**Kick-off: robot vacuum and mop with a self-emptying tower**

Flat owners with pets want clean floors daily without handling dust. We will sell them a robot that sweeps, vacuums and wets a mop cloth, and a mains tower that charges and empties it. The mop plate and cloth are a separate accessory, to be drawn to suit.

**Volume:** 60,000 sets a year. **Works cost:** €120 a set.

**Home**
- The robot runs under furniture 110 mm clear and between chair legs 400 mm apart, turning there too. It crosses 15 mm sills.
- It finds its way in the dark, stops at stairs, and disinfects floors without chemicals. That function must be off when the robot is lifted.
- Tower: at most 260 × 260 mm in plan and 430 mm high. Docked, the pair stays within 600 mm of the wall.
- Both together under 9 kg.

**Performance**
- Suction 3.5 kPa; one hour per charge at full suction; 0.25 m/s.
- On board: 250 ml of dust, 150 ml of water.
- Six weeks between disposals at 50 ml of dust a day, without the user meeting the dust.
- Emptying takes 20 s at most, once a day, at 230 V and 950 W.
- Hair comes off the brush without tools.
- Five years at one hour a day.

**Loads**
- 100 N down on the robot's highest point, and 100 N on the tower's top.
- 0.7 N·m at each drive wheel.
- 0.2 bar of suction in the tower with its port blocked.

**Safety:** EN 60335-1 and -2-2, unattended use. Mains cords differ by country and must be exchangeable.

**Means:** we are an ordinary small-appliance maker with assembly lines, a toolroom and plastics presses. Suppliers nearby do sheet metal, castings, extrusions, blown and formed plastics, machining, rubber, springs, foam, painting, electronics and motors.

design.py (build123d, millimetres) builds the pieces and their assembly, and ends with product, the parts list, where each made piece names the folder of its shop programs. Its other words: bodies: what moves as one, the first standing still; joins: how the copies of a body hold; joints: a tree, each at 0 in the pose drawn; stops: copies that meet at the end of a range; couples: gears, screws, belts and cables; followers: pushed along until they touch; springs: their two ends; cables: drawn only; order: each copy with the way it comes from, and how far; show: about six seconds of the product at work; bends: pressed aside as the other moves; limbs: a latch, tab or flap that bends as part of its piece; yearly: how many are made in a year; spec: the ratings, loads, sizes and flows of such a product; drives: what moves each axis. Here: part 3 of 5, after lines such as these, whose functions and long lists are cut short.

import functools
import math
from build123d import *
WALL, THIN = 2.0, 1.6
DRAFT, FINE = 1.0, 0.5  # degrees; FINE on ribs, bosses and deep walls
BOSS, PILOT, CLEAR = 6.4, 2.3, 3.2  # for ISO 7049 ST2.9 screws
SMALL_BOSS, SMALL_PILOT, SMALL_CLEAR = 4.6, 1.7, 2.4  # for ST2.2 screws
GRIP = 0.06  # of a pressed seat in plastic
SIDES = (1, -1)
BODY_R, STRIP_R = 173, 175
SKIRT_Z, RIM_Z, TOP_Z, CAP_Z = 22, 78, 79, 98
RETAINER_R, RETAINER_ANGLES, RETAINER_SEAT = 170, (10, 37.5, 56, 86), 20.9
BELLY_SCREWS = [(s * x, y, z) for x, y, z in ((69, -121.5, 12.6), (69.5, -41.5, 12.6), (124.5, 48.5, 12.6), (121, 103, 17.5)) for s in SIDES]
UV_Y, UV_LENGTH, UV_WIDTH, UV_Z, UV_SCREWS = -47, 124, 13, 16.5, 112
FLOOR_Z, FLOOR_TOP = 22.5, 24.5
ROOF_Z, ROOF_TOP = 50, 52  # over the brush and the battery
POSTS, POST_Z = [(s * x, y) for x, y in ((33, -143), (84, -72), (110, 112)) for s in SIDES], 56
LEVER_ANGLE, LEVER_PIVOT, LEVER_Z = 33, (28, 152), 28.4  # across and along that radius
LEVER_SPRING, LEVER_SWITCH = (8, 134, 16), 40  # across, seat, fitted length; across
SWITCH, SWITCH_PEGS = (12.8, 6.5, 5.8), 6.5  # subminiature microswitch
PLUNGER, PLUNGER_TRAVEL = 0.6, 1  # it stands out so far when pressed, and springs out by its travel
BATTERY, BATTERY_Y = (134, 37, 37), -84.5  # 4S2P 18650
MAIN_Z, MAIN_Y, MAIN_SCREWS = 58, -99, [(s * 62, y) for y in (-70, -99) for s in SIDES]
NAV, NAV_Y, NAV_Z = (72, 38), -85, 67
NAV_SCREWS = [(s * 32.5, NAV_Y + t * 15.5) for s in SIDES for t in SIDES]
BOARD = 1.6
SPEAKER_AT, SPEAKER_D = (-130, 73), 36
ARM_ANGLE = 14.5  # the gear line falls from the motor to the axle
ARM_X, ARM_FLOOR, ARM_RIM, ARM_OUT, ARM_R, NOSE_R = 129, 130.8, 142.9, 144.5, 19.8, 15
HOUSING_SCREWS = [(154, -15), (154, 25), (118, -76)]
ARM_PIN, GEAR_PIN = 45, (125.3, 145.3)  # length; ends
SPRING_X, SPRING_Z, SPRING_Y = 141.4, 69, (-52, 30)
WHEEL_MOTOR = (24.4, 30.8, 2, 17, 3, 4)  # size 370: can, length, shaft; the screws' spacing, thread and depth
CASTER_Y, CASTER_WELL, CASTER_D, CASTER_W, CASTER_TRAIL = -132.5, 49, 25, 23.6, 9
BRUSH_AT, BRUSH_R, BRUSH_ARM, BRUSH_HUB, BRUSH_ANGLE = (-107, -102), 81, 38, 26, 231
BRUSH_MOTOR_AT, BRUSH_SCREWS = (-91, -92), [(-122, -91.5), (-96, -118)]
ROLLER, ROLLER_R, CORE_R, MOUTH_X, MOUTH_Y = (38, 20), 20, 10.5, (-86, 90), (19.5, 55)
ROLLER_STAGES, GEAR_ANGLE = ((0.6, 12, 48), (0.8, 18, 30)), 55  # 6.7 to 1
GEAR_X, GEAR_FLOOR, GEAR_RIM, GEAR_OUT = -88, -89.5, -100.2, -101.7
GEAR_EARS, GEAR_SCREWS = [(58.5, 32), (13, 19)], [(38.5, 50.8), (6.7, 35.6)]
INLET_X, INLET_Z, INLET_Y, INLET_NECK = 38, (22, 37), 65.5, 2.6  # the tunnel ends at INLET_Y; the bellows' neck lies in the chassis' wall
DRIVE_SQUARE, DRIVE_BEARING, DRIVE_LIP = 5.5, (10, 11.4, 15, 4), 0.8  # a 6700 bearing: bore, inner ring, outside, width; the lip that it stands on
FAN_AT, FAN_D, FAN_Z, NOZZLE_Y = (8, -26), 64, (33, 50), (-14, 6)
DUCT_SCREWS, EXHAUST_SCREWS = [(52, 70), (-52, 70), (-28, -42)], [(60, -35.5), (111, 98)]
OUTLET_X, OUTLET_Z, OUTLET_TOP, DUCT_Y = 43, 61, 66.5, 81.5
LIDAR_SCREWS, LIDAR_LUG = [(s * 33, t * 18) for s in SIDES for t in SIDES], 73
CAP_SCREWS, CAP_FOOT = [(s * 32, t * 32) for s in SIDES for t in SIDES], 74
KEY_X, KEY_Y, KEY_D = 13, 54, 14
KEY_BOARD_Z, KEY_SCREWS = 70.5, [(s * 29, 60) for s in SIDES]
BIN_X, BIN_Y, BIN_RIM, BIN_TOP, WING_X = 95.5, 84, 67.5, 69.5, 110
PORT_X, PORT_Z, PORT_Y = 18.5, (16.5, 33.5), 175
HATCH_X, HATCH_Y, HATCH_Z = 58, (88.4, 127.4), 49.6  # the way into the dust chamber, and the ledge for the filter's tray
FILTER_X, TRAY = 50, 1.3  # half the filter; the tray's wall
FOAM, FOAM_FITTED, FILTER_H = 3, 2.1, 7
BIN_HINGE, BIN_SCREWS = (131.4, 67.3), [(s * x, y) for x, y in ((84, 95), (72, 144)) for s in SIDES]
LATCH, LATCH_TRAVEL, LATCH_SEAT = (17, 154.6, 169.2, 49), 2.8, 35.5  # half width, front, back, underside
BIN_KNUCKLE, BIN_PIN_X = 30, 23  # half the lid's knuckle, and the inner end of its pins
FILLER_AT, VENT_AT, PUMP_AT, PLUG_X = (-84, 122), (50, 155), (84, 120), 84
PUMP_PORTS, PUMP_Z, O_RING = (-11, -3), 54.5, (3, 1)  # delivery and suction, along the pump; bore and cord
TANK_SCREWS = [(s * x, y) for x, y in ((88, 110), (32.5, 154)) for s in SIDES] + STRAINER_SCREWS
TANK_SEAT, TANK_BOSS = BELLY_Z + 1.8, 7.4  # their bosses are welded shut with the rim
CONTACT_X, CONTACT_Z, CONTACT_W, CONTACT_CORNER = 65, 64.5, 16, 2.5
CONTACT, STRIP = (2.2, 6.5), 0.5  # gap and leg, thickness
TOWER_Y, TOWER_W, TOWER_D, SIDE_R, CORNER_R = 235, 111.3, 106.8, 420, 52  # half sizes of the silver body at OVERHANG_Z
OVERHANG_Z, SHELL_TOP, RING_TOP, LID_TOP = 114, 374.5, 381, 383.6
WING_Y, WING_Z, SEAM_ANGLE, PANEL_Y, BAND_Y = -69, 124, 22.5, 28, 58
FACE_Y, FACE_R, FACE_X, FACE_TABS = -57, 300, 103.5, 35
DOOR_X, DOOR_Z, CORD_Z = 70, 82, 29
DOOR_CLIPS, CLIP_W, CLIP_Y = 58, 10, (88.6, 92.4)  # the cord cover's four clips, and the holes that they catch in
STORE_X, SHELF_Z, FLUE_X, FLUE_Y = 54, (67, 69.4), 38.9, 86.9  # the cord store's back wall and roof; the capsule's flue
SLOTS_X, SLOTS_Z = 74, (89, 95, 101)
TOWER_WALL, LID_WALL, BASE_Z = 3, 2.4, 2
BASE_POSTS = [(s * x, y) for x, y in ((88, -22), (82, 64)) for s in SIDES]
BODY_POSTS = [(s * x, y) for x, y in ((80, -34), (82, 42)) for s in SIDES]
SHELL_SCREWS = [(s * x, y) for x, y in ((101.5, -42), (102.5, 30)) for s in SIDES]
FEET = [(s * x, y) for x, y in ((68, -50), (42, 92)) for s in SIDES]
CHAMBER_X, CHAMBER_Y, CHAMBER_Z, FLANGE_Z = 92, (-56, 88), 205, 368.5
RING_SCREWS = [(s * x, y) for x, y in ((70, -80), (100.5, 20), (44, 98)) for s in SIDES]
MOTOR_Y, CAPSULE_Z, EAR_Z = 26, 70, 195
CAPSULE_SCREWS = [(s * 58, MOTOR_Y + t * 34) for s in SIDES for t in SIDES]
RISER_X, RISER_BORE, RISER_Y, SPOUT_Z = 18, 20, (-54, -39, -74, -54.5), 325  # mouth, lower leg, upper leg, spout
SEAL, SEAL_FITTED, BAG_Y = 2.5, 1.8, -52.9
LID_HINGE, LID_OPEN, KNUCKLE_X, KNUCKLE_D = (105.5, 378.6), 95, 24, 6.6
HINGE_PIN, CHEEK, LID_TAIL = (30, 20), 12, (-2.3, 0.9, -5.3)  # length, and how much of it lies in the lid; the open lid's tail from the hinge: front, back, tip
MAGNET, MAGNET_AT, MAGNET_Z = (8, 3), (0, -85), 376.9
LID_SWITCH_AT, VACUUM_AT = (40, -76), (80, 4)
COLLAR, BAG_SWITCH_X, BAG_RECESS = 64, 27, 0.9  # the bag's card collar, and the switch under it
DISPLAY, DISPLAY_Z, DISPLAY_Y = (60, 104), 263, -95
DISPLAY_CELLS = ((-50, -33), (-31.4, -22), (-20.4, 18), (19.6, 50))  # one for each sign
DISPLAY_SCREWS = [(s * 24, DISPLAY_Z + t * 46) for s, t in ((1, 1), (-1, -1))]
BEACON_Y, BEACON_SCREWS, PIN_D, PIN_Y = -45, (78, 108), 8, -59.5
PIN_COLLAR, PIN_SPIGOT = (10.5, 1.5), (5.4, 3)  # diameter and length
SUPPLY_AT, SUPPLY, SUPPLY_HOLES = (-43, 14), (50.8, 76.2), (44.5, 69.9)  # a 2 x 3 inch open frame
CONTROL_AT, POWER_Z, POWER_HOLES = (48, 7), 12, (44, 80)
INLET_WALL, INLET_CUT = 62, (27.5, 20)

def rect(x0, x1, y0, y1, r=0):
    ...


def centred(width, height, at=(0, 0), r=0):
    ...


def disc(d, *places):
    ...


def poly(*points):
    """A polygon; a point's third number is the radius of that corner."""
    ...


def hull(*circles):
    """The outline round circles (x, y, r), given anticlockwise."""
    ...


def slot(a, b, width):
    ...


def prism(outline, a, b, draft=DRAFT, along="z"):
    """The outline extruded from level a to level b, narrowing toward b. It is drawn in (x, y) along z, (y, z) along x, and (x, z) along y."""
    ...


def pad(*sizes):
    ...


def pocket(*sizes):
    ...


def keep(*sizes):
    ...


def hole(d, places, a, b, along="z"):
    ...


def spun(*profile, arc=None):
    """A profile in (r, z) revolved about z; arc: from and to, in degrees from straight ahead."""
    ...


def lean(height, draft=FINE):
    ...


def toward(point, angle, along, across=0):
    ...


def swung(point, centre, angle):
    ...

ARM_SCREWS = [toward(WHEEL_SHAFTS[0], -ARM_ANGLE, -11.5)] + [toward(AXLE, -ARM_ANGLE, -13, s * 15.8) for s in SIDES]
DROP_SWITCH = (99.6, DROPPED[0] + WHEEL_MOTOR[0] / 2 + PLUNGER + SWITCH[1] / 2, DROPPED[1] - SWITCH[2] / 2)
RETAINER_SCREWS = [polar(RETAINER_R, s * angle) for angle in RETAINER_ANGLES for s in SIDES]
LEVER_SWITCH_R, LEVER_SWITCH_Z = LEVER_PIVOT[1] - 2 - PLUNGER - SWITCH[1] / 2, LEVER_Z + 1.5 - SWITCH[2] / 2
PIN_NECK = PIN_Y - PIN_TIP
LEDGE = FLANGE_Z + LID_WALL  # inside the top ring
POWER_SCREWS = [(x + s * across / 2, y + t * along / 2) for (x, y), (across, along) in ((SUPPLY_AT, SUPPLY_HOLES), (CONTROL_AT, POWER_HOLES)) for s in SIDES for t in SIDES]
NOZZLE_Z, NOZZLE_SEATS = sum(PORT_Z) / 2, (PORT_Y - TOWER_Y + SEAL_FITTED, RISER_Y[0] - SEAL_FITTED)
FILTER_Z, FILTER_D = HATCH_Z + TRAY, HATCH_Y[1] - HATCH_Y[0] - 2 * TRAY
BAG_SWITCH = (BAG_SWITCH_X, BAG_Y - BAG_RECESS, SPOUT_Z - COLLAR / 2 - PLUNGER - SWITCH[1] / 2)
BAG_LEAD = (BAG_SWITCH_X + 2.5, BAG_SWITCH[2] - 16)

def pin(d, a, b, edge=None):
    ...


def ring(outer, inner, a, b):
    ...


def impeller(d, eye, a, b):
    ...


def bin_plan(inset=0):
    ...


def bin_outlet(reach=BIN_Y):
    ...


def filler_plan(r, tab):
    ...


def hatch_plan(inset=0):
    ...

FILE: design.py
def make_bin_top():
    with BuildPart() as top:
        pad(bin_plan(0.4) + ((disc(2 * BODY_R - 0.8) - disc(2 * BODY_R - 4)) & rect(-WING_X + 0.3, WING_X - 0.3, 100, 200)), BIN_RIM, BIN_TOP, 0)
        # the filter's well is open below, to empty the bin by hand; its spout leads the clean air through the bin's wall
        pad(rect(-HATCH_X - 1.8, HATCH_X + 1.8, HATCH_Y[0] - 1.7, HATCH_Y[1] + 1.7, 2), BIN_RIM, HATCH_Z - 1.4, FINE)
        pad(rect(-OUTLET_X - THIN, OUTLET_X + THIN, BIN_Y + 0.4, HATCH_Y[0] - 1), BIN_RIM, OUTLET_Z - THIN, FINE)
        pad(rect(-BIN_PIN_X - 16, BIN_PIN_X + 16, HATCH_Y[1] + 1, BIN_HINGE[0] + 3.8), BIN_RIM, BIN_HINGE[1] - 3.9, FINE)
        pocket(hatch_plan(), BIN_TOP, HATCH_Z, FINE)
        pocket(hatch_plan(1.2), HATCH_Z, HATCH_Z - 2, 0)
        add(bin_outlet(), mode=Mode.SUBTRACT)
        # the lid laps the well all round, and is hinged behind it
        pocket(bin_lid_plan(0.2), BIN_TOP, BIN_RIM + 0.2, 0)
        pocket(slot(BIN_HINGE, (BIN_HINGE[0], CAP_Z), 4.8), -BIN_KNUCKLE - 0.2, BIN_KNUCKLE + 0.2, 0, "x")
        for s in SIDES:
            pocket(disc(2 - GRIP, BIN_HINGE) + rect(BIN_HINGE[0] - 0.8, BIN_HINGE[0] + 0.8, BIN_HINGE[1], CAP_Z), s * BIN_KNUCKLE, s * (BIN_PIN_X + 14.1), 0, "x")  # the pin snaps in
        pad(disc(7.6, *BIN_SCREWS), BIN_RIM, BIN_RIM - 1.7, 0)
        hole(4.8, BIN_SCREWS, BIN_TOP, BIN_RIM - 0.2)
        hole(SMALL_CLEAR, BIN_SCREWS, OUTLET_Z, BIN_TOP)
        pad(filler_plan(9.2, 5.4), BIN_RIM, BIN_RIM - WALL, 0)  # a cup keeps spilt water from the wires
        pocket(filler_plan(7.8, 4), BIN_TOP, BIN_RIM - 0.5, 0)
        hole(12.2, [FILLER_AT], BIN_RIM - WALL, BIN_TOP)
        hole(5.4, [VENT_AT], BIN_RIM, BIN_TOP)
        pocket(rect(-10.3, 10.3, LATCH[2] - 4.7, LATCH[2] + 0.3), BIN_RIM, BIN_TOP, 0)
    return top.part


def bin_lid_plan(play=0):
    half, knuckle = HATCH_X + 1.2 + play, BIN_KNUCKLE + play
    return rect(-half, half, HATCH_Y[0] - 1.4 - play, HATCH_Y[1] + 1.2 + play) + rect(-knuckle, knuckle, HATCH_Y[1], BIN_HINGE[0])


def make_bin_lid():
    with BuildPart() as lid:
        pad(bin_lid_plan(), BIN_RIM + 0.2, BIN_TOP, 0)
        pad(disc(2 * (BIN_TOP - BIN_HINGE[1]), BIN_HINGE), -BIN_KNUCKLE, BIN_KNUCKLE, 0, "x")
        for s in SIDES:
            hole(2 - GRIP / 2, [BIN_HINGE], s * (BIN_PIN_X - 0.1), s * BIN_KNUCKLE, "x")  # tight, so that the lid stays shut or open
            pad(centred(1.4, 20, (s * (FILTER_X - 1.2), sum(HATCH_Y) / 2)), BIN_RIM + 0.2, FILTER_Z + FOAM + FILTER_H + 0.1, FINE)  # keeps the filter in its tray
        pocket(slot((-10, HATCH_Y[0] + 3), (10, HATCH_Y[0] + 3), 4), BIN_TOP, BIN_TOP - 0.7, 0)
        chamfer(lid.edges().filter_by(Axis.X).group_by(Axis.Y)[0].sort_by(Axis.Z)[-1], 1)  # leads it under the top shell
    return lid.part


def make_filter_tray():
    """It lifts out by its two grips, with the foam and the filter, which are then pushed out of it from below."""
    with BuildPart() as tray:
        rim, y = FILTER_Z + FOAM + FILTER_H, sum(HATCH_Y) / 2
        pad(hatch_plan(lean(BIN_TOP - rim) + 0.03), rim, HATCH_Z, FINE)
        pocket(hatch_plan(TRAY), rim, FILTER_Z, FINE)
        for s in SIDES:
            pad(rect(s * FILTER_X, s * (FILTER_X + 1.6), HATCH_Y[0] + 1, HATCH_Y[1] - 1), FILTER_Z, BIN_RIM + 0.1, FINE)
        pitch = 2 * (FILTER_X - 1.5) / 3
        pocket(Sketch() + [centred(pitch - 3, FILTER_D - 4, (k * pitch, y), 2) for k in (-1, 0, 1)], HATCH_Z, FILTER_Z, 0)
    return tray.part


def make_bin_foam():
    with BuildPart() as foam:
        pad(centred(2 * FILTER_X - 0.4, FILTER_D - 0.4, r=1), 0, FOAM, 0)
    return foam.part


def make_bin_filter():
    with BuildPart() as pleats:
        wide, deep = 2 * FILTER_X + 0.1, FILTER_D - 0.1
        pad(centred(wide, deep) - centred(wide - 3, deep - 3), 0, FILTER_H, 0)
        folds = [(-wide / 2 + 1 + k * (wide - 2) / 44, 0.5 + 5 * (k % 2)) for k in range(45)]
        pad(poly(*folds, *[(x, z + 1) for x, z in folds[::-1]]), 1 - deep / 2, deep / 2 - 1, 0, "y")
    return pleats.part


def make_bin_latch():
    with BuildPart() as latch:
        half, front, back, under = LATCH
        pad(rect(-half, half, under, BIN_RIM, 2), back, front, FINE, "y")
        pocket(rect(-half + 2.5, half - 2.5, under + 2, BIN_RIM - 2, 2), back, front + 1.8, DRAFT, "y")
        pad(poly((back - 4.5, BIN_RIM - 1), (back, BIN_RIM - 1), (back, BIN_TOP + 2.7), (back - 0.8, BIN_TOP + 2.7), (back - 4.5, BIN_TOP + 0.2)), -10, 10, 0, "x")
        pad(centred(3, 3, (0, (front + back) / 2)), under + 0.5, under - 3, 0)  # in the spring
    return latch.part


def make_fill_plug():
    with BuildPart() as plug:
        add(spun((4.2, 0), (4.3, -7), (5.4, -7), (6, -6), (6, 0)))
        pad(hull((0, 0, 7.5), (0, 10, 3.2)), 0, 2.2, 0)
        hole(0.8, [(0, 0)], 0, 2.2)  # lets air into the tank
    return plug.part


def make_o_ring():
    with BuildPart() as seal:
        Torus(sum(O_RING) / 2, O_RING[1] / 2)
    return seal.part


def flap(width, height, thick):
    with BuildPart() as sheet:
        pad(centred(width, height, r=2), 0, thick, 0)
    return sheet.part


def make_inlet_flap():
    return flap(2 * INLET_X + 4, INLET_Z[1] - INLET_Z[0] + 8, 1)


def make_port_flap():
    return flap(2 * PORT_X - 1, PORT_Z[1] - PORT_Z[0] - 0.6, 1.5)


def make_pump():
    with BuildPart() as pump:
        ports = [(0, y) for y in PUMP_PORTS]
        pad(rect(-7, 7, -14.8, 1, 2), 0, BIN_RIM - PUMP_Z, 0)
        pad(disc(12, (0, 6.2)), 1, 14.6, 0, "y")
        pad(disc(O_RING[0], *ports), 0, -7, 0)
        hole(1.5, ports, -7, 2)
    return pump.part


def make_charge_contact():
    """A channel over the bin's rear wall; its outer face lies on y = 0."""
    with BuildPart() as contact:
        (gap, leg), wide = CONTACT, CONTACT[0] + 2 * STRIP
        outer = poly((0, -leg), (0, 0, 2 * STRIP), (-wide, 0, 2 * STRIP), (-wide, -leg), (-gap - STRIP, -leg), (-gap - STRIP, -STRIP, STRIP), (-STRIP, -STRIP, STRIP), (-STRIP, -leg))
        pad(outer, -CONTACT_W / 2, CONTACT_W / 2, 0, "x")
        keep(centred(CONTACT_W, 2 * leg, r=CONTACT_CORNER), -5, 1, 0, "y")
    return contact.part


def connector(face, pins):
    """A three-pole connector that sits in a notch of a wall; its face lies on y = 0."""
    with BuildPart() as block:
        pad(rect(-5.9, 5.9, 0, face), 0, BIN_RIM - OUTLET_Z, 0)
        pad(rect(-7.5, 7.5, face, face + 2.5), 0, BIN_RIM - OUTLET_Z, 0)
        if pins:
            pad(rect(-7.5, 7.5, -0.8, 0), 0, BIN_RIM - OUTLET_Z, 0)
            pad(disc(1.6, *[(x, 3.2) for x in (-3.5, 0, 3.5)]), 0, -pins, 0, "y")
    return block.part


# Battery, speaker and boards


def make_battery():
    with BuildPart() as pack:
        pad(rect(-BATTERY[1] / 2, BATTERY[1] / 2, 0, BATTERY[2], 9), -BATTERY[0] / 2, BATTERY[0] / 2, 0, "x")
    return pack.part


def make_speaker():
    with BuildPart() as speaker:
        r = SPEAKER_D / 2
        add(spun((0, 1.8), (r - 2.5, 0.6), (r - 2.5, 0), (r, 0), (r, 1.8), (r - 4, 3.2), (8, 3.2), (8, 5.5), (0, 5.5)))
    return speaker.part


def board(outline, holes, thickness=BOARD):
    with BuildPart() as bare:
        pad(outline, 0, thickness, 0)
        for d, places in holes:
            hole(d, places, 0, thickness)
    return bare.part


MAIN_OUTLINE = [(-75, 36), (-75, -12), (-52, -36), (52, -36), (75, -12), (75, 36)]
MAIN_HOLES = [(SMALL_CLEAR, [(x, y - MAIN_Y) for x, y in MAIN_SCREWS]), (6, [(x, y - MAIN_Y) for x, y in NAV_SCREWS])]
NAV_HOLES = [(SMALL_CLEAR, [(x, y - NAV_Y) for x, y in NAV_SCREWS])]
KEY_BOARD, KEY_HOLES = (68, 21), [(SMALL_CLEAR, [(x, y - KEY_Y) for x, y in KEY_SCREWS])]
UV_BOARD, UV_HOLES = (UV_LENGTH - 4, UV_WIDTH - 2), [(SMALL_CLEAR, [(s * UV_SCREWS / 2, 0) for s in SIDES])]
CLIFF_BOARD = (24, 8.2)
ENCODER_D, ENCODER_HOLES = 24, [(4, [(0, 0)]), (2.1, [(s * WHEEL_MOTOR[0] / 3, 0) for s in SIDES])]
UV_PITCH = 25

# Sockets on the boards: the mouth's x and y, and the way it faces
MAIN_SOCKETS = {"battery": (75, 15, 0), "side brush": (-75, 15, 180), "front": (0, -36, 270), "navigation": (0, -16, 0)}
MAIN_SOCKETS |= {name: (x, 36, 90) for name, x in (("roller", -25), ("lamp", -17.6), ("keys", -9.4), ("right bin", 0), ("fan", 10.6), ("left bin", 21.2))}
for hand, s in zip(("left", "right"), SIDES):
    edge = {"wheel": (43, 36, 90), "dock": (53, 36, 90), "drop": (70.5, 36, 90), "wall": (75, 3.5, 0), "outer cliff": (75, -6.5, 0), "bumper": (63.5, -24, -46), "inner cliff": (20, -36, -90)}
    MAIN_SOCKETS |= {f"{hand} {name}": (s * x, y, 90 - s * (90 - angle)) for name, (x, y, angle) in edge.items()}
NAV_SOCKETS = {"main": (0, -NAV[1] / 2, 270), "lidar": (-NAV[0] / 2, 6, 180), "speaker": (-NAV[0] / 2, -6, 180)}
KEY_SOCKET, UV_SOCKET, CLIFF_SOCKET, ENCODER_SOCKET = (-KEY_BOARD[0] / 2, -3.5, 180), (-30, 0, 180), (-2, 0, 0), (0, 11.2, 90)


def make_main_board():
    return board(poly(*MAIN_OUTLINE), MAIN_HOLES)


def make_navigation_board():
    return board(centred(*NAV), NAV_HOLES)


def make_key_board():
    return board(centred(*KEY_BOARD), KEY_HOLES)


def make_uv_board():
    return board(centred(*UV_BOARD), UV_HOLES)


def make_cliff_board():
    return board(centred(*CLIFF_BOARD), [], 1)


def make_encoder_board():
    return board(disc(ENCODER_D), ENCODER_HOLES, 1)


def tapping_screw(d, length, head, high):
    """ISO 7049 pan head with a cross recess; the shank points to -z."""
    with BuildPart() as screw:
        add(spun((0, -length), (0.1 * d, -length), (d / 2, 0.8 * d - length), (d / 2, 0), (head / 2, 0), (head / 2, high, 0.45 * high), (0, high)))
        pocket(centred(d, d / 4) + centred(d / 4, d), high, high / 3, 0)
    return screw.part


def machine_screw(d, length, head, high):
    """ISO 7045, with a locking patch on its thread."""
    with BuildPart() as screw:
        add(spun((0, -length), (0.4 * d, -length), (d / 2, 0.12 * d - length), (d / 2, 0), (head / 2, 0), (head / 2, high, 0.45 * high), (0, high)))
        pocket(centred(d, d / 4) + centred(d / 4, d), high, high / 3, 0)
    return screw.part


def make_wheel_screw():
    return machine_screw(3, 5, 5.6, 2.4)


def make_motor_screw():
    return machine_screw(2.5, 4, 5, 2.1)


# Tower


def tower_plan(grow, z):
    """A square with bowed sides and large corners; it widens upward by its draft."""
    grow += lean(z - OVERHANG_Z)
    with BuildSketch(mode=Mode.PRIVATE) as plan:
        Rectangle(3 * TOWER_W, 3 * TOWER_D)
        for k, half in enumerate((TOWER_W, TOWER_D) * 2):
            with Locations(Rot(0, 0, 90 * k) * Pos(half - SIDE_R, 0) * Rot(0, 0, 180)):
                Circle(SIDE_R + grow, mode=Mode.INTERSECT)
        fillet(plan.vertices(), CORNER_R + grow)
    return plan.sketch


def tower(grow, z0, z1):
    return prism(tower_plan(grow, z1), z1, z0, FINE)


def seam(y):
    """Height of the slanted seam on the tower's sides."""
    return WING_Z + lean(y - WING_Y, SEAM_ANGLE)


def face_plan(offset=0):
    """What lies behind the docking face's front, moved back by offset."""
    return rect(-130, 130, WING_Y + 1 + offset, 130) - disc(2 * (FACE_R + offset), (0, FACE_Y - FACE_R))


def face_tabs(play=0):
    return (face_plan(-play) - face_plan(2.2 + play)) & (centred(12 + 2 * play, 40, (FACE_TABS, FACE_Y)) + centred(12 + 2 * play, 40, (-FACE_TABS, FACE_Y)))


def chamber_plan(grow=0):
    x, (front, rear) = CHAMBER_X + grow, CHAMBER_Y
    return poly((-x, front - grow, 24 + grow), (x, front - grow, 24 + grow), (x, rear + grow, 38 + grow), (-x, rear + grow, 38 + grow))


def store_plan(grow=0, front=INLET_WALL + WALL):
    """The closed room behind the cord cover; its sides spread at 45 degrees."""
    half = lambda y: STORE_X + y - INLET_WALL - WALL + grow * math.sqrt(2)
    return poly(*[(s * half(y), y) for s in SIDES for y in (front - grow, 160)[::s]])


def cord_store(reach=TOWER_D + 1):
    """With the hole for the IEC 60320 C18 inlet."""
    floor = BASE_Z + TOWER_WALL
    mouth = rect(-200, 200, floor, SHELF_Z[0])
    room = (prism(mouth, TOWER_D, INLET_WALL, FINE, "y") + prism(mouth, TOWER_D, reach, 0, "y")) & prism(store_plan(), 0, OVERHANG_Z, 0)
    return room + prism(centred(*INLET_CUT, (0, CORD_Z)), INLET_WALL + 3, INLET_WALL - 1, 0, "y")


def make_tower_base():
    with BuildPart() as base:
        top, shelf = BASE_Z + TOWER_WALL, SHELF_Z[1]
        plan = lambda inset: tower_plan(-inset, BASE_Z) & face_plan(-2.2 if inset == 0 else 2.4 + inset)
        # walls shut the mains parts off from the cord store and, over its roof, from the exhaust
        pad(tower_plan(-0.1, BASE_Z) & store_plan(WALL + lean(CORD_Z - top)), top, OVERHANG_Z, FINE)
        pocket(rect(-130, 130, 0, FLUE_Y - THIN), OVERHANG_Z, shelf, FINE)
        channel = rect(-FLUE_X - THIN, FLUE_X + THIN, FLUE_Y - 2, FLUE_Y + 13.6)  # holds the exhaust filter
        pocket(store_plan(-0.4, FLUE_Y - 0.4) - channel, OVERHANG_Z, shelf, FINE)
        pocket(rect(-FLUE_X, FLUE_X, 0, FLUE_Y + 12) + rect(4 - FLUE_X, FLUE_X - 4, 0, 130), OVERHANG_Z, shelf, FINE)
        pad(plan(0), BASE_Z, top)
        pad(plan(0.2) - plan(2), top, top + 2.5)
        pocket(face_tabs(0.15), BASE_Z, top, 0)
        pad(disc(18, *BASE_POSTS), top, OVERHANG_Z, FINE)
        for s in SIDES:  # they bear the push on the plug
            pad(rect(s * 16, s * 18, INLET_WALL - 8.5, INLET_WALL + 1), top, CORD_Z + 18, FINE)
        pocket(disc(13.6, *BASE_POSTS), BASE_Z, OVERHANG_Z - TOWER_WALL, FINE)
        hole(CLEAR, BASE_POSTS, top, OVERHANG_Z)
        pad(disc(10, *SHELL_SCREWS), top, top + 2.6, 0)
        pocket(disc(6.6, *SHELL_SCREWS), BASE_Z, top + 0.6, 0)
        hole(CLEAR, SHELL_SCREWS, BASE_Z, top + 3)
        pad(disc(BOSS, *POWER_SCREWS), top, POWER_Z, FINE)
        hole(PILOT, POWER_SCREWS, BASE_Z + 1.2, POWER_Z)
        pad(centred(2 * FEET[0][0], THIN + 0.7, (0, RISER_Y[0] + 0.8)), top, PORT_Z[0] - 4.6, FINE)  # a beam from foot to foot
        # a fork centres the riser as the base goes in, and its ramps hold the riser's flange to the seal
        back, side, high = RISER_Y[0] + WALL - 0.1, RISER_X + WALL + 0.2, PORT_Z[1] + 4.5
        for s in SIDES:
            fork = poly((s * side, top), (s * (side + lean(high - top)), high), (s * (side + 6), high + 10), (s * (side + 8), high + 10), (s * (side + 11), top))
            add(prism(fork, back + 7, back + 11, 0, "y") & prism(rect(-40, 40, back + 7.6, back + 10), top, high + 10, FINE))
            ramp = poly((back - 0.1, top), (back - 0.1 + lean(high - top), high), (back + 5, high + 6), (back + 9, high + 6), (back + 9, top))
            add(prism(ramp, s * side, s * (side + 6), 0, "x") & prism(rect(s * (side + 2), s * (side + 4.4), -80, 0), top, high + 10, FINE))
        add(cord_store(), mode=Mode.SUBTRACT)
        for a, b in ((BASE_Z, top + 1), (shelf, SHELF_Z[0] - 1)):
            pocket(Sketch() + [rect(s * (DOOR_CLIPS - CLIP_W / 2 - 0.5), s * (DOOR_CLIPS + CLIP_W / 2 + 0.5), *CLIP_Y) for s in SIDES], a, b, 0)
    return base.part


def shell_openings(reach=TOWER_D + 8):
    """The exhaust slots and the two notches for the cord."""
    slots = [slot((x0 + 1.5, z), (x0 + SLOTS_X / 2 - 4.5, z), 3) for z in SLOTS_Z for x0 in (-SLOTS_X + k * (SLOTS_X / 2 + 0.75) for k in range(4))]
    notches = [slot((s * (DOOR_X - 3), CORD_Z), (s * (DOOR_X + 4), CORD_Z), 12) for s in SIDES]
    return prism(Sketch() + slots + notches, reach, 86, 0, "y")


def tail_notch():
    """The lid's tail swings through it."""
    pocket(rect(-KNUCKLE_X - 0.5, KNUCKLE_X + 0.5, 95, 130), SHELL_TOP, LID_HINGE[1] + LID_TAIL[2] - 0.7, 3)


def make_tower_shell():
    with BuildPart() as shell:
        top = BASE_Z + TOWER_WALL + 2.6
        add(tower(0.3 + TOWER_WALL, 1, SHELL_TOP) - tower(0.3, 0, RING_TOP))
        keep(poly((WING_Y - 0.6, 1, 9), (WING_Y + 0.6, WING_Z, 6), (BAND_Y - 1, seam(BAND_Y), 22), (BAND_Y + 1, SHELL_TOP, 4), (130, SHELL_TOP), (130, 1)), -130, 130, 0, "x")
        for x, y in SHELL_SCREWS:
            add(prism(disc(BOSS, (x, y)) + rect(x, 1.2 * x, y - 0.8, y + 0.8), top, top + 10, FINE) & tower(1, 0, 30))
        hole(PILOT, SHELL_SCREWS, top, top + 10)
        pocket(rect(-DOOR_X, DOOR_X, 80, 130), 0, DOOR_Z, FINE)
        add(shell_openings(), mode=Mode.SUBTRACT)
        tail_notch()
    return shell.part


def door_clips():
    """x of each clip, the level of its barbed side, and the way that its barb points."""
    return [(s * DOOR_CLIPS, z, way) for s in SIDES for z, way in ((BASE_Z + TOWER_WALL + 0.2, -1), (SHELF_Z[0] - 0.2, 1))]


def make_cord_cover():
    with BuildPart() as cover:
        add(tower(0.3 + TOWER_WALL, 1, DOOR_Z - 0.3) - tower(0.3, 0, DOOR_Z))
        keep(rect(-DOOR_X + 0.3, DOOR_X - 0.3, 80, 130), 0, DOOR_Z, FINE)
        tip, heel = CLIP_Y
        for x, z, way in door_clips():  # a finger in the cord's notch pulls it off
            clip = poly(*[(y, z + way * up) for y, up in ((TOWER_D, 0), (heel, 0), (heel - 0.7, 0.7), (tip + 1.8, 0.7), (tip, -0.1), (tip, -1.2), (TOWER_D, -1.6))])
            add(prism(clip, x - CLIP_W, x + CLIP_W, 0, "x") & prism(centred(CLIP_W, 10, (x, z)), TOWER_D, tip, FINE, "y") & tower(1, 0, DOOR_Z))
    return cover.part


def display_window(reach=TOWER_D + 4):
    return prism(centred(DISPLAY[0] - 4, DISPLAY[1] - 4, (0, DISPLAY_Z), 2), -reach, -100, 0, "y")


def make_tower_body():
    """Silver; it shows in the two bands, along the seam and under the overhang."""
    with BuildPart() as body:
        floor = OVERHANG_Z + TOWER_WALL
        add(tower(0, OVERHANG_Z, SHELL_TOP))
        fillet(body.edges().group_by(Axis.Z)[0], 1.5)
        add(tower(-TOWER_WALL, floor, SHELL_TOP), mode=Mode.SUBTRACT)
        pocket(rect(-68, 68, RISER_Y[0] - 0.6, FLUE_Y, 8) + face_tabs(0.15), OVERHANG_Z, floor, 0)
        tail_notch()
        pad(disc(15, *BODY_POSTS), floor, EAR_Z, FINE)
        pocket(disc(10.6, *BODY_POSTS), OVERHANG_Z, EAR_Z - TOWER_WALL, FINE)
        hole(CLEAR, BODY_POSTS, floor, EAR_Z)
        pad(disc(BOSS, *BASE_POSTS), floor, floor + 6.5, FINE)
        hole(PILOT, BASE_POSTS, OVERHANG_Z, floor + 7)
        add(display_window(), mode=Mode.SUBTRACT)
    return body.part


def make_front_panel():
    with BuildPart() as panel:
        low = OVERHANG_Z + 5.5
        add(tower(3.2, low, SHELL_TOP) - tower(0.1, OVERHANG_Z, RING_TOP))
        foot = WING_Y - (WING_Z + 2.5 - low) / lean(1, SEAM_ANGLE)
        keep(poly((-130, low), (foot, low, 40), (PANEL_Y + 0.9, seam(PANEL_Y) + 2.5, 14), (PANEL_Y - 0.9, SHELL_TOP, 4), (-130, SHELL_TOP)), -130, 130, 0, "x")
    return panel.part


def magnet_seat(root, face):
    way = math.copysign(1, root - face)
    pad(disc(MAGNET[0] + 3.2, MAGNET_AT), root, face, FINE)
    hole(MAGNET[0] + 0.1, [MAGNET_AT], face, face + way * MAGNET[1])
    hole(MAGNET[0] - 2, [MAGNET_AT], face, root)


def make_top_ring():
    with BuildPart() as ring_:
        plan, ledge = lambda grow: tower_plan(grow, SHELL_TOP), LEDGE
        pad(plan(1), SHELL_TOP, SHELL_TOP + 2.5)
        pad(plan(1 - lean(2.5, DRAFT)), SHELL_TOP + 2.5, RING_TOP, 42)
        brow = prism(plan(3.6), SHELL_TOP, SHELL_TOP + 1) + prism(plan(3.6 - lean(1, DRAFT)), SHELL_TOP + 1, SHELL_TOP + 4.5, 45)
        add(brow & prism(rect(-130, 130, -130, PANEL_Y), SHELL_TOP, RING_TOP))  # over the front panel
        pad(plan(-TOWER_WALL - 0.2), SHELL_TOP, FLANGE_Z)
        pocket(plan(-4.9), RING_TOP, ledge)
        pocket(rect(-26, 26, -TOWER_D - 1.2, -100, 1), RING_TOP + 1, RING_TOP - 3, 5)  # for a finger under the lid
        # under the lid
        pocket(chamber_plan(4.8), ledge, FLANGE_Z, FINE)
        pad(chamber_plan(6.6) - chamber_plan(4.8) - rect(-KNUCKLE_X - 1, KNUCKLE_X + 1, 0, 130), ledge, LID_TOP - LID_WALL, FINE)  # bears the lid against the suction
        pad(disc(BOSS, *RING_SCREWS[:4]) + [slot((x, y - 1.5), (x, y + 1.5), BOSS) for x, y in RING_SCREWS[4:]], ledge, ledge + 7, FINE)
        pocket(disc(PILOT + 0.05, *RING_SCREWS), FLANGE_Z, ledge + 6, FINE)
        magnet_seat(ledge, MAGNET_Z - 0.1)
        pad(centred(SWITCH[0] + 3.2, SWITCH[2] + 3.2, LID_SWITCH_AT), ledge, ledge + 2.8, 0)
        pocket(centred(SWITCH[0] + 0.1, SWITCH[2] + 0.1, LID_SWITCH_AT), ledge, RING_TOP, 0)
        pocket(centred(SWITCH[0] - 1, 3.4, LID_SWITCH_AT), FLANGE_Z, ledge, 0)
        y, z = LID_HINGE
        stop, tip, seat = y + LID_TAIL[0], z + LID_TAIL[2], KNUCKLE_X + HINGE_PIN[0] - HINGE_PIN[1] + 0.1
        pad(rect(-KNUCKLE_X - CHEEK, KNUCKLE_X + CHEEK, stop - 3.2, stop + 1), ledge, tip + 1)  # stops the lid's tail; it bears 15 N at the lid's edge, and 5 N tip the tower
        for s in SIDES:
            pad(poly((y - 3.6, tip), (stop + 1, tip), (stop + 1, z - 4), (y + 5.2, z - 4), (y + 5.1, z), (y + 2.8, RING_TOP - 0.1), (y - 3.5, RING_TOP - 0.1)), s * KNUCKLE_X, s * (KNUCKLE_X + CHEEK), 0, "x")
        pocket(poly((stop, tip - 0.7), (120, tip - 0.7), (120, 390), (y - 10, 390), (y - 10, tip + 1), (stop, tip + 1)), -KNUCKLE_X - 0.2, KNUCKLE_X + 0.2, 0, "x")
        pocket(disc(3, LID_HINGE) + rect(y - 1.3, y + 1.3, z, 390), -seat, seat, 0, "x")  # the pins snap in
    return ring_.part


def make_tower_lid():
    with BuildPart() as lid:
        under = LID_TOP - LID_WALL
        pad(tower_plan(-5.8, SHELL_TOP), under, LID_TOP)
        fillet(lid.edges().group_by(Axis.Z)[-1], 1.5)
        # underside; the ribs carry 500 N of suction
        ribs = Sketch() + [centred(1.4, 200, (23 * k, 0)) for k in range(-3, 4)] + [centred(200, 1.4, (0, sum(CHAMBER_Y) / 2 + 36 * k)) for k in (-1, 0, 1)]
        pad(ribs & chamber_plan(2.4), under, under - 14, FINE)
        pocket(chamber_plan(8) - chamber_plan(-2), under - 15, FLANGE_Z + FOAM + 1, FINE)
        pad(chamber_plan(3.2) - chamber_plan(1.6), under, FLANGE_Z + FOAM_FITTED, FINE)
        pad(disc(3, LID_SWITCH_AT), under, LEDGE + SWITCH[1] + PLUNGER, 0)
        magnet_seat(under, MAGNET_Z + 0.1)
        y, z = LID_HINGE
        (front, back, tip), r = LID_TAIL, KNUCKLE_D / 2
        tail = poly(*[swung((y + dy, z + dz), LID_HINGE, LID_OPEN) for dy, dz in ((front, 0), (front, tip), (back - 0.6, tip), (back + 0.6, 0))])
        pad(disc(KNUCKLE_D, LID_HINGE) + poly((y, z - r), (y, z + r), (y - 3, LID_TOP - 0.6), (y - 8, LID_TOP - 0.6), (y - 8, under)) + tail, -KNUCKLE_X, KNUCKLE_X, 0, "x")
        for k in range(-2, 3):  # gussets lead the stop's load on into the ribs
            pad(rect(11.5 * k - 0.7, 11.5 * k + 0.7, CHAMBER_Y[1] + 2.4, y - 1), under, z - r + 0.5, FINE)
        for s in SIDES:
            hole(3.15, [LID_HINGE], s * (KNUCKLE_X - HINGE_PIN[1] - 0.1), s * KNUCKLE_X, "x")
    return lid.part


def make_magnet():
    return pin(MAGNET[0], 0, MAGNET[1], 0.15)


def make_lid_seal():
    with BuildPart() as seal:
        pad(chamber_plan(4.5) - chamber_plan(0.3), 0, FOAM, 0)
    return seal.part


def make_docking_face():
    with BuildPart() as face:
        bottom, pins = BASE_Z + TOWER_WALL, [(s * CONTACT_X, CONTACT_Z) for s in SIDES]
        front = prism(face_plan(), 0, 130, 0)
        pad((face_plan() - face_plan(2.2)) & centred(2 * FACE_X, 200), bottom, OVERHANG_Z, 0)
        pad(face_tabs(), BASE_Z + 0.2, OVERHANG_Z + TOWER_WALL, 0)
        for s in SIDES:
            cheek = lambda t: poly((s * (86 + t), 45 + t, 6 - t), (s * (FACE_X - 1 - t), 45 + t, 6 - t), (s * (FACE_X - 1 - t), OVERHANG_Z - t), (s * (86 + t), OVERHANG_Z - t))
            pad(cheek(0), WING_Y + 1.5, WING_Y - 7, 3, "y")
            pocket(cheek(WALL), WING_Y + 4, WING_Y - 5, 3, "y")
        window = rect(-82, 82, 79, 112, 1) - rect(-42, 42, 83, 113, 1)  # for the beacons
        add(prism(window + disc(9, *[(s * 52, 73) for s in SIDES]), -80, -50, 0, "y") - prism(face_plan(0.6), 0, 130, 0), mode=Mode.SUBTRACT)
        # seats for the nozzle seals, sleeves for the contacts and bosses for their boards
        pad(port_frame(6, NOZZLE_Z), FACE_Y + 0.5, NOZZLE_SEATS[0], 0, "y")
        pocket(port_frame(4.7, NOZZLE_Z), NOZZLE_SEATS[1], FACE_Y + 4, 0, "y")
        pocket(port_frame(0, NOZZLE_Z), FACE_Y - 3, FACE_Y + 4, 0, "y")
        bosses = [(s * CONTACT_X, z) for z in BEACON_SCREWS for s in SIDES]
        add(prism(disc(14.4, *pins) + disc(SMALL_BOSS + 0.4, *bosses), WING_Y, BEACON_Y, FINE, "y") & prism(face_plan(1), 0, 130, 0))
        hole(SMALL_PILOT, bosses, BEACON_Y, BEACON_Y - 6.5, "y")
        pocket(disc(PIN_D + 3.1, *pins), BEACON_Y, PIN_Y - 1.5, FINE, "y")
        hole(PIN_D + 0.2, pins, -80, BEACON_Y, "y")
    return face.part


def port_frame(grow, z=0):
    return centred(2 * (PORT_X + grow), PORT_Z[1] - PORT_Z[0] + 2 * grow, (0, z), 2 + grow / 2.5)


def make_nozzle_seal():
    """One before the docking face, one behind it, and one under the bag's collar."""
    with BuildPart() as seal:
        pad(port_frame(4.5) - port_frame(0), 0, SEAL, 0)
    return seal.part


def make_charge_pin():
    """Along z from its tip."""
    with BuildPart() as plunger:
        r, (collar, thick), (spigot, long) = PIN_D / 2, PIN_COLLAR, PIN_SPIGOT
        back = PIN_NECK + thick
        with BuildSketch(Plane.XZ):
            with BuildLine():
                RadiusArc((0, 0), (r, r), -r)
                Polyline((r, r), (r, PIN_NECK), (collar / 2, PIN_NECK), (collar / 2, back), (spigot / 2, back), (spigot / 2, back + long), (0, back + long), (0, 0))
            make_face()
        revolve(axis=Axis.Z)
    return plunger.part

def riser_band(width, past=0):
    """The riser's path seen along x, as a band of that width."""
    mouth, lower, upper, spout = RISER_Y
    z = NOZZLE_Z
    with BuildSketch(mode=Mode.PRIVATE) as band:
        with BuildLine() as path:
            FilletPolyline((mouth - past, z), (lower, z), (lower, 128), (upper, 172), (upper, SPOUT_Z), (spout + past, SPOUT_Z), radius=13.5)
            offset(amount=width / 2, side=Side.BOTH, kind=Kind.ARC)
        make_face()
        add([rect(mouth - past - 20, mouth - past, z - 20, z + 20), rect(spout + past, spout + past + 20, SPOUT_Z - 20, SPOUT_Z + 20)], mode=Mode.SUBTRACT)
    return band.sketch


def chamber(grow, z0=CHAMBER_Z):
    return prism(chamber_plan(grow), FLANGE_Z, z0, FINE)


def riser_half():
    with BuildPart() as half:
        pad(riser_band(RISER_BORE + 2 * WALL), 0, RISER_X + WALL, FINE, "x")
        add(prism(rect(CHAMBER_Y[0] - 5, CHAMBER_Y[0], SPOUT_Z - 15, SPOUT_Z + 15), 0, RISER_X + 5, FINE, "x") - chamber(TOWER_WALL))  # flange on the chamber
        mouth, low, high = RISER_Y[0], PORT_Z[0] - 4.5, PORT_Z[1] + 4.5
        flange = poly((mouth, high), (mouth, low + 1.2), (mouth + 1.1, low), (mouth + WALL, low), (mouth + WALL + lean(high - low), high))
        pad(flange, 0, PORT_X + 6.5, FINE, "x")  # it covers the seal, and its chamfer rides onto it
        pocket(riser_band(RISER_BORE, 2), 0, RISER_X, FINE, "x")
    return half.part


def make_left_riser():
    with BuildPart() as half:
        add(riser_half())
        pad(riser_band(RISER_BORE + 1.9) - riser_band(RISER_BORE, 2), 0, -1, 0, "x")  # tongue for the weld
    return half.part


def make_right_riser():
    with BuildPart() as half:
        add(riser_half().mirror(Plane.YZ))
        pocket(riser_band(RISER_BORE + 2, 2), 0, -1.1, 0, "x")
    return half.part


def spout_hole(a, b):
    return prism(centred(2 * RISER_X + 2 * WALL + 0.2, RISER_BORE + 2 * WALL + 0.2, (0, SPOUT_Z)), a, b, 0, "y")


def chamber_openings(reach=CHAMBER_Y[0] - 4):
    """For the riser, and for the bag switch's lead, which is sealed in."""
    return [spout_hole(CHAMBER_Y[0] + 2, reach), prism(disc(2.8, BAG_LEAD), CHAMBER_Y[0] + 2, reach, 0, "y")]


def make_bag_chamber():
    with BuildPart() as tub:
        floor = CHAMBER_Z + TOWER_WALL
        add(chamber(TOWER_WALL))
        pad(tower_plan(-TOWER_WALL - 0.3, FLANGE_Z), FLANGE_Z, FLANGE_Z - TOWER_WALL, 0)
        add(chamber(0, floor), mode=Mode.SUBTRACT)
        hole(CLEAR, RING_SCREWS, FLANGE_Z - 3, FLANGE_Z)
        hole(13, [LID_SWITCH_AT], FLANGE_Z - 3, FLANGE_Z)
        pad(disc(BOSS, *BODY_POSTS, *CAPSULE_SCREWS), CHAMBER_Z, EAR_Z, FINE)
        hole(PILOT, BODY_POSTS + CAPSULE_SCREWS, EAR_Z, CHAMBER_Z - 0.5)
        pocket(disc(62, (0, MOTOR_Y)) - [centred(2.4, 70, (8 * k, MOTOR_Y)) for k in range(-3, 4)], CHAMBER_Z, floor, 0)  # grille over the motor
        pad(centred(93.6, 93.6, (0, MOTOR_Y), 5) - centred(90.4, 90.4, (0, MOTOR_Y), 3.4), floor, floor + 5, FINE)  # round the motor filter
        add(chamber_openings(), mode=Mode.SUBTRACT)
        hole(4.1, [VACUUM_AT], CHAMBER_Z, floor)  # the vacuum switch is sealed in with glue
    return tub.part


def make_bag_holder():
    with BuildPart() as holder:
        y = BAG_Y
        x, seat, z = BAG_SWITCH
        add(prism(rect(-35, 35, z - 8, SPOUT_Z + 34, 3), y, CHAMBER_Y[0] - 1, 0, "y") & chamber(0))
        pocket(rect(x - SWITCH[0] / 2 - 0.2, x + SWITCH[0] / 2 + 0.2, z - 6, z + 5.5), y, seat, 0, "y")  # the collar presses a switch here
        pad(disc(1.9, *[(x + s * SWITCH_PEGS / 2, z - 1.75) for s in SIDES]), seat, seat + 3, 0, "y")
        pad(rect(-20, 20, SPOUT_Z - COLLAR / 2 - 1.8, SPOUT_Z - COLLAR / 2), y, y + 4, DRAFT, "y")
        for s in SIDES:
            pad(rect(s * 28, s * 34, SPOUT_Z - 24, SPOUT_Z + 24), y, y + 4, DRAFT, "y")
            pocket(rect(s * 27.5, s * 32.35, SPOUT_Z - 25, SPOUT_Z + 25), y - 5, y + 2.3, DRAFT, "y")
        add(spout_hole(y - 5, y), mode=Mode.SUBTRACT)
        pocket(port_frame(4.7, SPOUT_Z), RISER_Y[3], y, 0, "y")
    return holder.part


def make_dust_bag():
    with BuildPart() as bag:
        y, bottom, top = RISER_Y[3] + SEAL_FITTED, CHAMBER_Z + 10, FLANGE_Z - 6
        room = lambda t: prism(rect(-CHAMBER_X + 4 + t, CHAMBER_X - 4 - t, y + 6 + t, CHAMBER_Y[1] - 4 - t, 36 - t), bottom + t, top - t, 0)
        add(room(0))
        pad(centred(COLLAR, COLLAR, (0, SPOUT_Z), 3), y, y + 2, 0, "y")  # card collar
        pad(centred(46, 30, (0, SPOUT_Z), 4), y, y + 7, 0, "y")
        add(room(0.8), mode=Mode.SUBTRACT)
        pocket(centred(2 * RISER_X, RISER_BORE, (0, SPOUT_Z), 3), y, y + 8, 0, "y")
        # a flap hangs behind the mouth by its upper edge; the air opens it, and it falls shut
        wide, high = RISER_X + 3, RISER_BORE / 2 + 3
        pad(rect(-wide, wide, SPOUT_Z - high, SPOUT_Z + high), y + 6.9, y + 7.9, 0, "y")
        pad(rect(-wide, wide, SPOUT_Z + high - 2, SPOUT_Z + high), y + 6.5, y + 7, 0, "y")
    return bag.part


def make_vacuum_switch():
    """Its nipple points up from z = 0."""
    with BuildPart() as switch:
        add(spun((0.8, 0), (0.8, 5), (1.6, 5), (2, 4), (2, 0), (11, 0, 1), (11, -10, 1), (0, -10), (0, 0)))
        for s in SIDES:
            pad(centred(0.5, 2.8, (s * 3, 0)), -10, -16, 0)
    return switch.part


def make_motor_filter():
    with BuildPart() as foam:
        pad(centred(90.8, 90.8, r=4), 0, 6, 0)
    return foam.part


def flue_grille(reach=FLUE_Y - MOTOR_Y + 1):
    slots = [slot((7.5 * k, CAPSULE_Z + 8), (7.5 * k, OVERHANG_Z - 7), 5) for k in range(-4, 5)]
    return prism(Sketch() + slots, reach, FLUE_Y - MOTOR_Y - 4, 0, "y")


def make_motor_capsule():
    """About the motor's axis. Its floor is shut; the air leaves through a flue at the rear."""
    with BuildPart() as capsule:
        floor, ears = CAPSULE_Z + TOWER_WALL, [(x, y - MOTOR_Y) for x, y in CAPSULE_SCREWS]
        flue = lambda t: rect(t - FLUE_X, FLUE_X - t, 0, FLUE_Y - MOTOR_Y - t, 4 - t)
        add(spun((0, CAPSULE_Z), (49.5, CAPSULE_Z, 3), (51, 148), (59.6, 157), (60.4, EAR_Z), (60.2, CHAMBER_Z), (0, CHAMBER_Z)))
        for end in (CAPSULE_Z, CHAMBER_Z):
            pad(flue(0), EAR_Z, end, FINE)
        add(spun((0, floor), (47.1, floor), (48.6, 149), (57.2, 158), (58, CHAMBER_Z), (0, CHAMBER_Z)), mode=Mode.SUBTRACT)
        pocket(flue(2.2), CHAMBER_Z, floor, FINE)
        add(flue_grille(), mode=Mode.SUBTRACT)
        for x, y in ears:
            pad(slot((x, y), (0.93 * x, 0.93 * y), 9), EAR_Z - TOWER_WALL, EAR_Z, 0)
        hole(CLEAR, ears, EAR_Z - 3, EAR_Z)
        pad(disc(44) - disc(40.2), floor, floor + 12, FINE)  # seat for the motor's foot
        hole(12, [(0, 0)], CAPSULE_Z, floor)  # for its leads; the foot seals round it
    return capsule.part


def make_suction_motor():
    with BuildPart() as motor:
        add(spun((0, 78), (15, 78), (15, 88), (39, 92, 4), (39, 160), (54, 163), (54, 198, 5), (18, 198), (18, 196.5), (52.5, 196.5, 4), (52.5, 166), (0, 166)))
        hole(8.06, [(0, 0)], 82, 166)
        add([Rot(0, 0, 90 * k) * prism(rect(42, 51, -12, 12, 2), 158, 167, 0) for k in range(4)], mode=Mode.SUBTRACT)  # the air leaves here
        for s in SIDES:
            pad(centred(12, 12, (0, 102)), s * 36, s * 43, 0, "x")  # brush holders
    return motor.part


def make_suction_rotor():
    with BuildPart() as rotor:
        impeller(94, 34, 182, 194)
        pad(disc(8), 82.1, 187, 0)
    return rotor.part


def make_motor_foot():
    with BuildPart() as foot:
        z = CAPSULE_Z + TOWER_WALL
        add(spun((8, z), (20, z), (20, z + 13), (14.6, z + 13), (14.6, 78), (8, 78)))
    return foot.part


def make_motor_ring():
    with BuildPart() as seal:
        add(spun((44, 198), (52.8, 198, 4), (52.8, 188), (57.6, 188), (57.8, 201, 2), (47, 201), (46.6, CHAMBER_Z + 0.9), (44.4, CHAMBER_Z + 0.9)))
    return seal.part


def make_exhaust_filter():
    """It stands behind the flue, and is pulled out through the cord cover's opening to be washed."""
    with BuildPart() as foam:
        pad(centred(2 * FLUE_X + 0.4, OVERHANG_Z - SHELF_Z[1], r=1), 0, 12, 0)
    return foam.part


def make_light_box():
    with BuildPart() as box:
        wide, high = DISPLAY
        pad(centred(wide, high, (0, DISPLAY_Z), 3), DISPLAY_Y, -TOWER_D - 2, FINE, "y")
        bosses = [centred(10, 10, (x + math.copysign(2.5, x), z + math.copysign(2.5, x)), 2.5) for x, z in DISPLAY_SCREWS]
        for z0, z1 in DISPLAY_CELLS:
            pocket(rect(-wide / 2 + 2.2, wide / 2 - 2.2, DISPLAY_Z + z0, DISPLAY_Z + z1) - bosses, DISPLAY_Y, -TOWER_D - 2, FINE, "y")
        hole(SMALL_PILOT, DISPLAY_SCREWS, DISPLAY_Y, DISPLAY_Y - 7, "y")
        add(tower(-TOWER_WALL - 0.05, OVERHANG_Z, SHELL_TOP), mode=Mode.INTERSECT)
    return box.part


def make_mains_inlet():
    """IEC 60320 C18, for a panel of 2 mm; its flange lies on y = 0."""
    with BuildPart() as inlet:
        wide, high = INLET_CUT
        pad(centred(31, 24, r=2), 0, 3, 0, "y")
        pad(centred(wide - 0.4, high - 0.4, r=2.3), 0, -16, 0, "y")
        pocket(poly((-12.3, -8.3), (12.3, -8.3), (12.3, 3.3), (7.3, 8.3), (-7.3, 8.3), (-12.3, 3.3)), 3, -13.5, 0, "y")
        for s in SIDES:
            pad(centred(2, 4, (s * 7, -2)), 1.5, -13.5, 0, "y")
            pad(centred(0.8, 6.3, (s * 7, -2)), -16, -24, 0, "y")
            pad(poly((s * (wide / 2 - 0.5), -WALL - 0.2), (s * (wide / 2 + 0.6), -WALL - 0.2), (s * (wide / 2 - 0.5), -WALL - 7)), -4, 4, 0)
    return inlet.part


POWER_BOARD = (52, 88)
POWER_BOARD_HOLES = [(CLEAR, [(s * POWER_HOLES[0] / 2, t * POWER_HOLES[1] / 2) for s in SIDES for t in SIDES])]
DISPLAY_HOLES = [(SMALL_CLEAR, [(x, z - DISPLAY_Z) for x, z in DISPLAY_SCREWS])]
BEACON, BEACON_Z = (28, 56), 85
BEACON_HOLES = [(SMALL_CLEAR, [(0, z - BEACON_Z) for z in BEACON_SCREWS])]
CONTROL_SOCKETS = {"mains": (-6, 37.5, 0), "supply": (-6, 27, 0), "motor": (-6, 16.5, 0), "24 V": (-22, -2, 90), "left beacon": (8, -39, 0), "right beacon": (-8, -39, 0)}
CONTROL_SOCKETS |= {name: (22, y, 90) for name, y in (("vacuum", -4), ("bag", -11.2), ("lid", -18.4), ("display", -29))}
BEACON_SOCKET, DISPLAY_SOCKET = (0, 3, 0), (12, -DISPLAY[1] / 2, 270)


def make_mains_cord():
    """Stowed behind the cord cover: an angled IEC 60320 C17 connector, the hank and a CEE 7/17 plug. The inlet's flange lies on y = 0."""
    with BuildPart() as cord:
        pad(poly((-12, -8), (12, -8), (12, 3), (7, 8), (-7, 8), (-12, 3)), 4, -13, 0, "y")
        pocket(centred(2 - GRIP, 4, (7, -2)) + centred(2 - GRIP, 4, (-7, -2)), 2, -13, 0, "y")
        pad(rect(-14, 40, -10, 10, 5), 3, 14, 0, "y")
        pad(slot((-22, 7), (22, 7), 56) - slot((-22, 7), (22, 7), 26), 13, 31, 0, "y")
        pad(disc(25, (-14, 7)) + rect(-14, 36, 1, 13), 13, 31, 0, "y")
    return cord.part


def make_power_supply():
    with BuildPart() as supply:
        add(board(centred(*SUPPLY), [(CLEAR, [(s * SUPPLY_HOLES[0] / 2, t * SUPPLY_HOLES[1] / 2) for s in SIDES for t in SIDES])]))
        pad(centred(25, 22, (0, -2)), BOARD, 25, 0)  # transformer
        pad(disc(16, (-9, 20)) + disc(10, (10, -21), (-2, -21)), BOARD, 19, 0)  # capacitors
        pad(centred(3, 30, (19, 2)), BOARD, 20, 0)  # heat sink
        pad(centred(12, 7, (8, 31)) + centred(12, 7, (0, -32)), BOARD, 10, 0)  # plugs
    return supply.part


def make_control_board():
    return board(centred(*POWER_BOARD), POWER_BOARD_HOLES)


def make_display_board():
    return board(centred(*DISPLAY), DISPLAY_HOLES)


def make_beacon_board():
    return board(centred(*BEACON), BEACON_HOLES)


def make_foot():
    with BuildPart() as foot:
        pad(disc(12), 0, -BASE_Z, 25)
    return foot.part


# Coil springs: wire, outer diameter, active coils, free and fitted length
WHEEL_SPRING = (0.9, 7, 52, 58, SPRING_Y[1] - SPRING_Y[0])
BUMPER_SPRING = (0.45, 5.5, 9, 22, LEVER_SPRING[2])
LATCH_SPRING = (0.55, 6, 6, 17, LATCH[3] - LATCH_SEAT)
PIN_SPRING = (0.5, 7, 6, 17, BEACON_Y - PIN_Y - 1.5)


def coil(sizes):
    wire, outer, _, _, fitted = sizes
    return ring(outer, outer - 2 * wire, 0, fitted)


def make_wheel_spring():
    return coil(WHEEL_SPRING)


def make_bumper_spring():
    return coil(BUMPER_SPRING)


def make_latch_spring():
    return coil(LATCH_SPRING)


def make_pin_spring():
    return coil(PIN_SPRING)


# Standard parts

BUSH, BEARING = (5, 9, 5), (3, 4.3, 7, 3)  # bore, outside, length; 683: bore, inner ring, outside, width
WASHER_Z, FLAP_Z = LEVER_Z + 3.2, sum(INLET_Z) / 2 + 2


def make_large_screw():
    return tapping_screw(2.9, 9.5, 5.5, 2.4)


def make_small_screw():
    return tapping_screw(2.2, 6.5, 4.2, 1.8)


def make_lever_washer():
    return ring(7, 3.2, 0, 0.5)


def make_bush():
    return ring(BUSH[1], BUSH[0], 0, BUSH[2])


def make_bearing_inner():
    return ring(BEARING[1], BEARING[0], 0, BEARING[3])


def make_bearing_outer():
    return ring(BEARING[2], BEARING[1] + 0.05, 0, BEARING[3])


def make_drive_bearing_inner():
    return ring(DRIVE_BEARING[1], DRIVE_BEARING[0], 0, DRIVE_BEARING[3])


def make_drive_bearing_outer():
    return ring(DRIVE_BEARING[2], DRIVE_BEARING[1] + 0.05, 0, DRIVE_BEARING[3])


def make_gear_pin():
    return pin(2, 0, GEAR_PIN[1] - GEAR_PIN[0])


def make_short_pin():
    return pin(2, 0, 14)


def make_arm_pin():
    return pin(4, 0, ARM_PIN)


def make_roller_pin():
    return pin(3, 0, 14)


def make_hinge_pin():
    return pin(3, 0, HINGE_PIN[0])


def make_caster_pin():
    return pin(2.5, 0, 32)


def make_bin_plug():
    return connector(1.9, 1.8)


def make_bin_socket():
    return connector(1.85, 0)


# Places

UP, DOWN, LEFT, RIGHT, AHEAD, AFT = (0, 0, 1), (0, 0, -1), (1, 0, 0), (-1, 0, 0), (0, -1, 0), (0, 1, 0)
HOME, TOWER = Location(), Pos(0, TOWER_Y, 0)
MOTOR, CASTER = TOWER * Pos(0, MOTOR_Y, 0), Pos(0, CASTER_Y, 0) * Rot(0, 0, 180)
BRUSH, FAN = Pos(*BRUSH_AT, 0) * Rot(0, 0, BRUSH_ANGLE), Pos(*FAN_AT, 0)
MAINS = TOWER * Pos(0, INLET_WALL + WALL + 0.1, CORD_Z)
LATCH_Y, LEVER_MID = (LATCH[1] + LATCH[2]) / 2, LEVER_Z + 1.5


def facing(way, x, y, z):
    """A piece whose z points up, down, ahead or aft."""
    return Plane((x, y, z), x_dir=LEFT, z_dir=way).location


def crosswise(side, x, point, angle=0):
    """A piece at a point (y, z), whose z points to that side and whose x is turned by angle from +y."""
    return Plane((x, *point), x_dir=(0, *toward((0, 0), angle, 1)), z_dir=(side, 0, 0)).location


def in_arms(x, *points):
    return [crosswise(s, s * x, point, -ARM_ANGLE) for s in SIDES for point in points]


def on_roller(side, x, point=ROLLER):
    return crosswise(side, x, point, -GEAR_ANGLE)


def at_lever(side, across, r, z):
    return Rot(0, 0, side * LEVER_ANGLE) * Pos(-side * across, -r, z)


def level(way, z, places, frame=HOME):
    return [frame * facing(way, x, y, z) for x, y in places]


LARGE_SCREWS = {
    "belly": [facing(DOWN, *place) for place in BELLY_SCREWS],
    "top shell": level(DOWN, POST_Z - WALL, POSTS),
    "housings": level(UP, FLOOR_TOP + WALL, [(s * x, y) for s in SIDES for x, y in HOUSING_SCREWS]),
    "gearmotor": level(UP, FLOOR_TOP + WALL, BRUSH_SCREWS),
    "exhaust": level(UP, FLOOR_TOP + WALL, EXHAUST_SCREWS),
    "duct": level(UP, ROOF_TOP + THIN, DUCT_SCREWS),
    "levers": [at_lever(s, *LEVER_PIVOT, WASHER_Z + 0.5) for s in SIDES],
    "base": level(DOWN, OVERHANG_Z - TOWER_WALL, BASE_POSTS, TOWER),
    "body": level(DOWN, EAR_Z - TOWER_WALL, BODY_POSTS, TOWER),
    "tower shell": level(DOWN, BASE_Z + TOWER_WALL + 0.6, SHELL_SCREWS, TOWER),
    "ring": level(DOWN, FLANGE_Z - TOWER_WALL, RING_SCREWS, TOWER),
    "capsule": level(DOWN, EAR_Z - TOWER_WALL, CAPSULE_SCREWS, TOWER),
    "power": level(UP, POWER_Z + BOARD, POWER_SCREWS, TOWER),
}
SMALL_SCREWS = {
    "retainer": level(DOWN, RETAINER_SEAT, RETAINER_SCREWS),
    "main board": level(UP, MAIN_Z + BOARD, MAIN_SCREWS),
    "navigation": level(UP, NAV_Z + BOARD, NAV_SCREWS),
    "lidar": level(UP, LIDAR_LUG + THIN, LIDAR_SCREWS),
    "cap": level(UP, CAP_FOOT + THIN, CAP_SCREWS),
    "keys": level(UP, KEY_BOARD_Z + BOARD, KEY_SCREWS),
    "lamp": level(DOWN, UV_Z, [(s * UV_SCREWS / 2, UV_Y) for s in SIDES]),
    "left": in_arms(ARM_OUT, *ARM_SCREWS)[:3],
    "right": in_arms(ARM_OUT, *ARM_SCREWS)[3:],
    "gear case": [on_roller(-1, GEAR_FLOOR, point) for point in GEAR_EARS],
    "gear cover": [on_roller(-1, GEAR_OUT, point) for point in GEAR_SCREWS],
    "bin": level(UP, BIN_RIM - 0.2, BIN_SCREWS),
    "tank": level(DOWN, TANK_SEAT, TANK_SCREWS),
    "beacons": [TOWER * facing(AFT, s * CONTACT_X, BEACON_Y + BOARD, z) for s in SIDES for z in BEACON_SCREWS],
    "display": [TOWER * facing(AFT, x, DISPLAY_Y + BOARD, z) for x, z in DISPLAY_SCREWS],
}
SWITCHES = [
    *[Pos(s * DROP_SWITCH[0], *DROP_SWITCH[1:]) * Rot(0, 0, 180) for s in SIDES],
    *[at_lever(s, LEVER_SWITCH, LEVER_SWITCH_R, LEVER_SWITCH_Z) * Rot(0, 0, 180) for s in SIDES],
    TOWER * facing(AHEAD, LID_SWITCH_AT[0], LID_SWITCH_AT[1] + SWITCH[2] / 2, LEDGE + SWITCH[1] / 2),
    TOWER * Pos(*BAG_SWITCH) * Rot(90, 180, 0),
]
RELEASED = [PLUNGER_TRAVEL * (k < 2) for k in range(len(SWITCHES))]  # the drop switches stand free, the others pressed
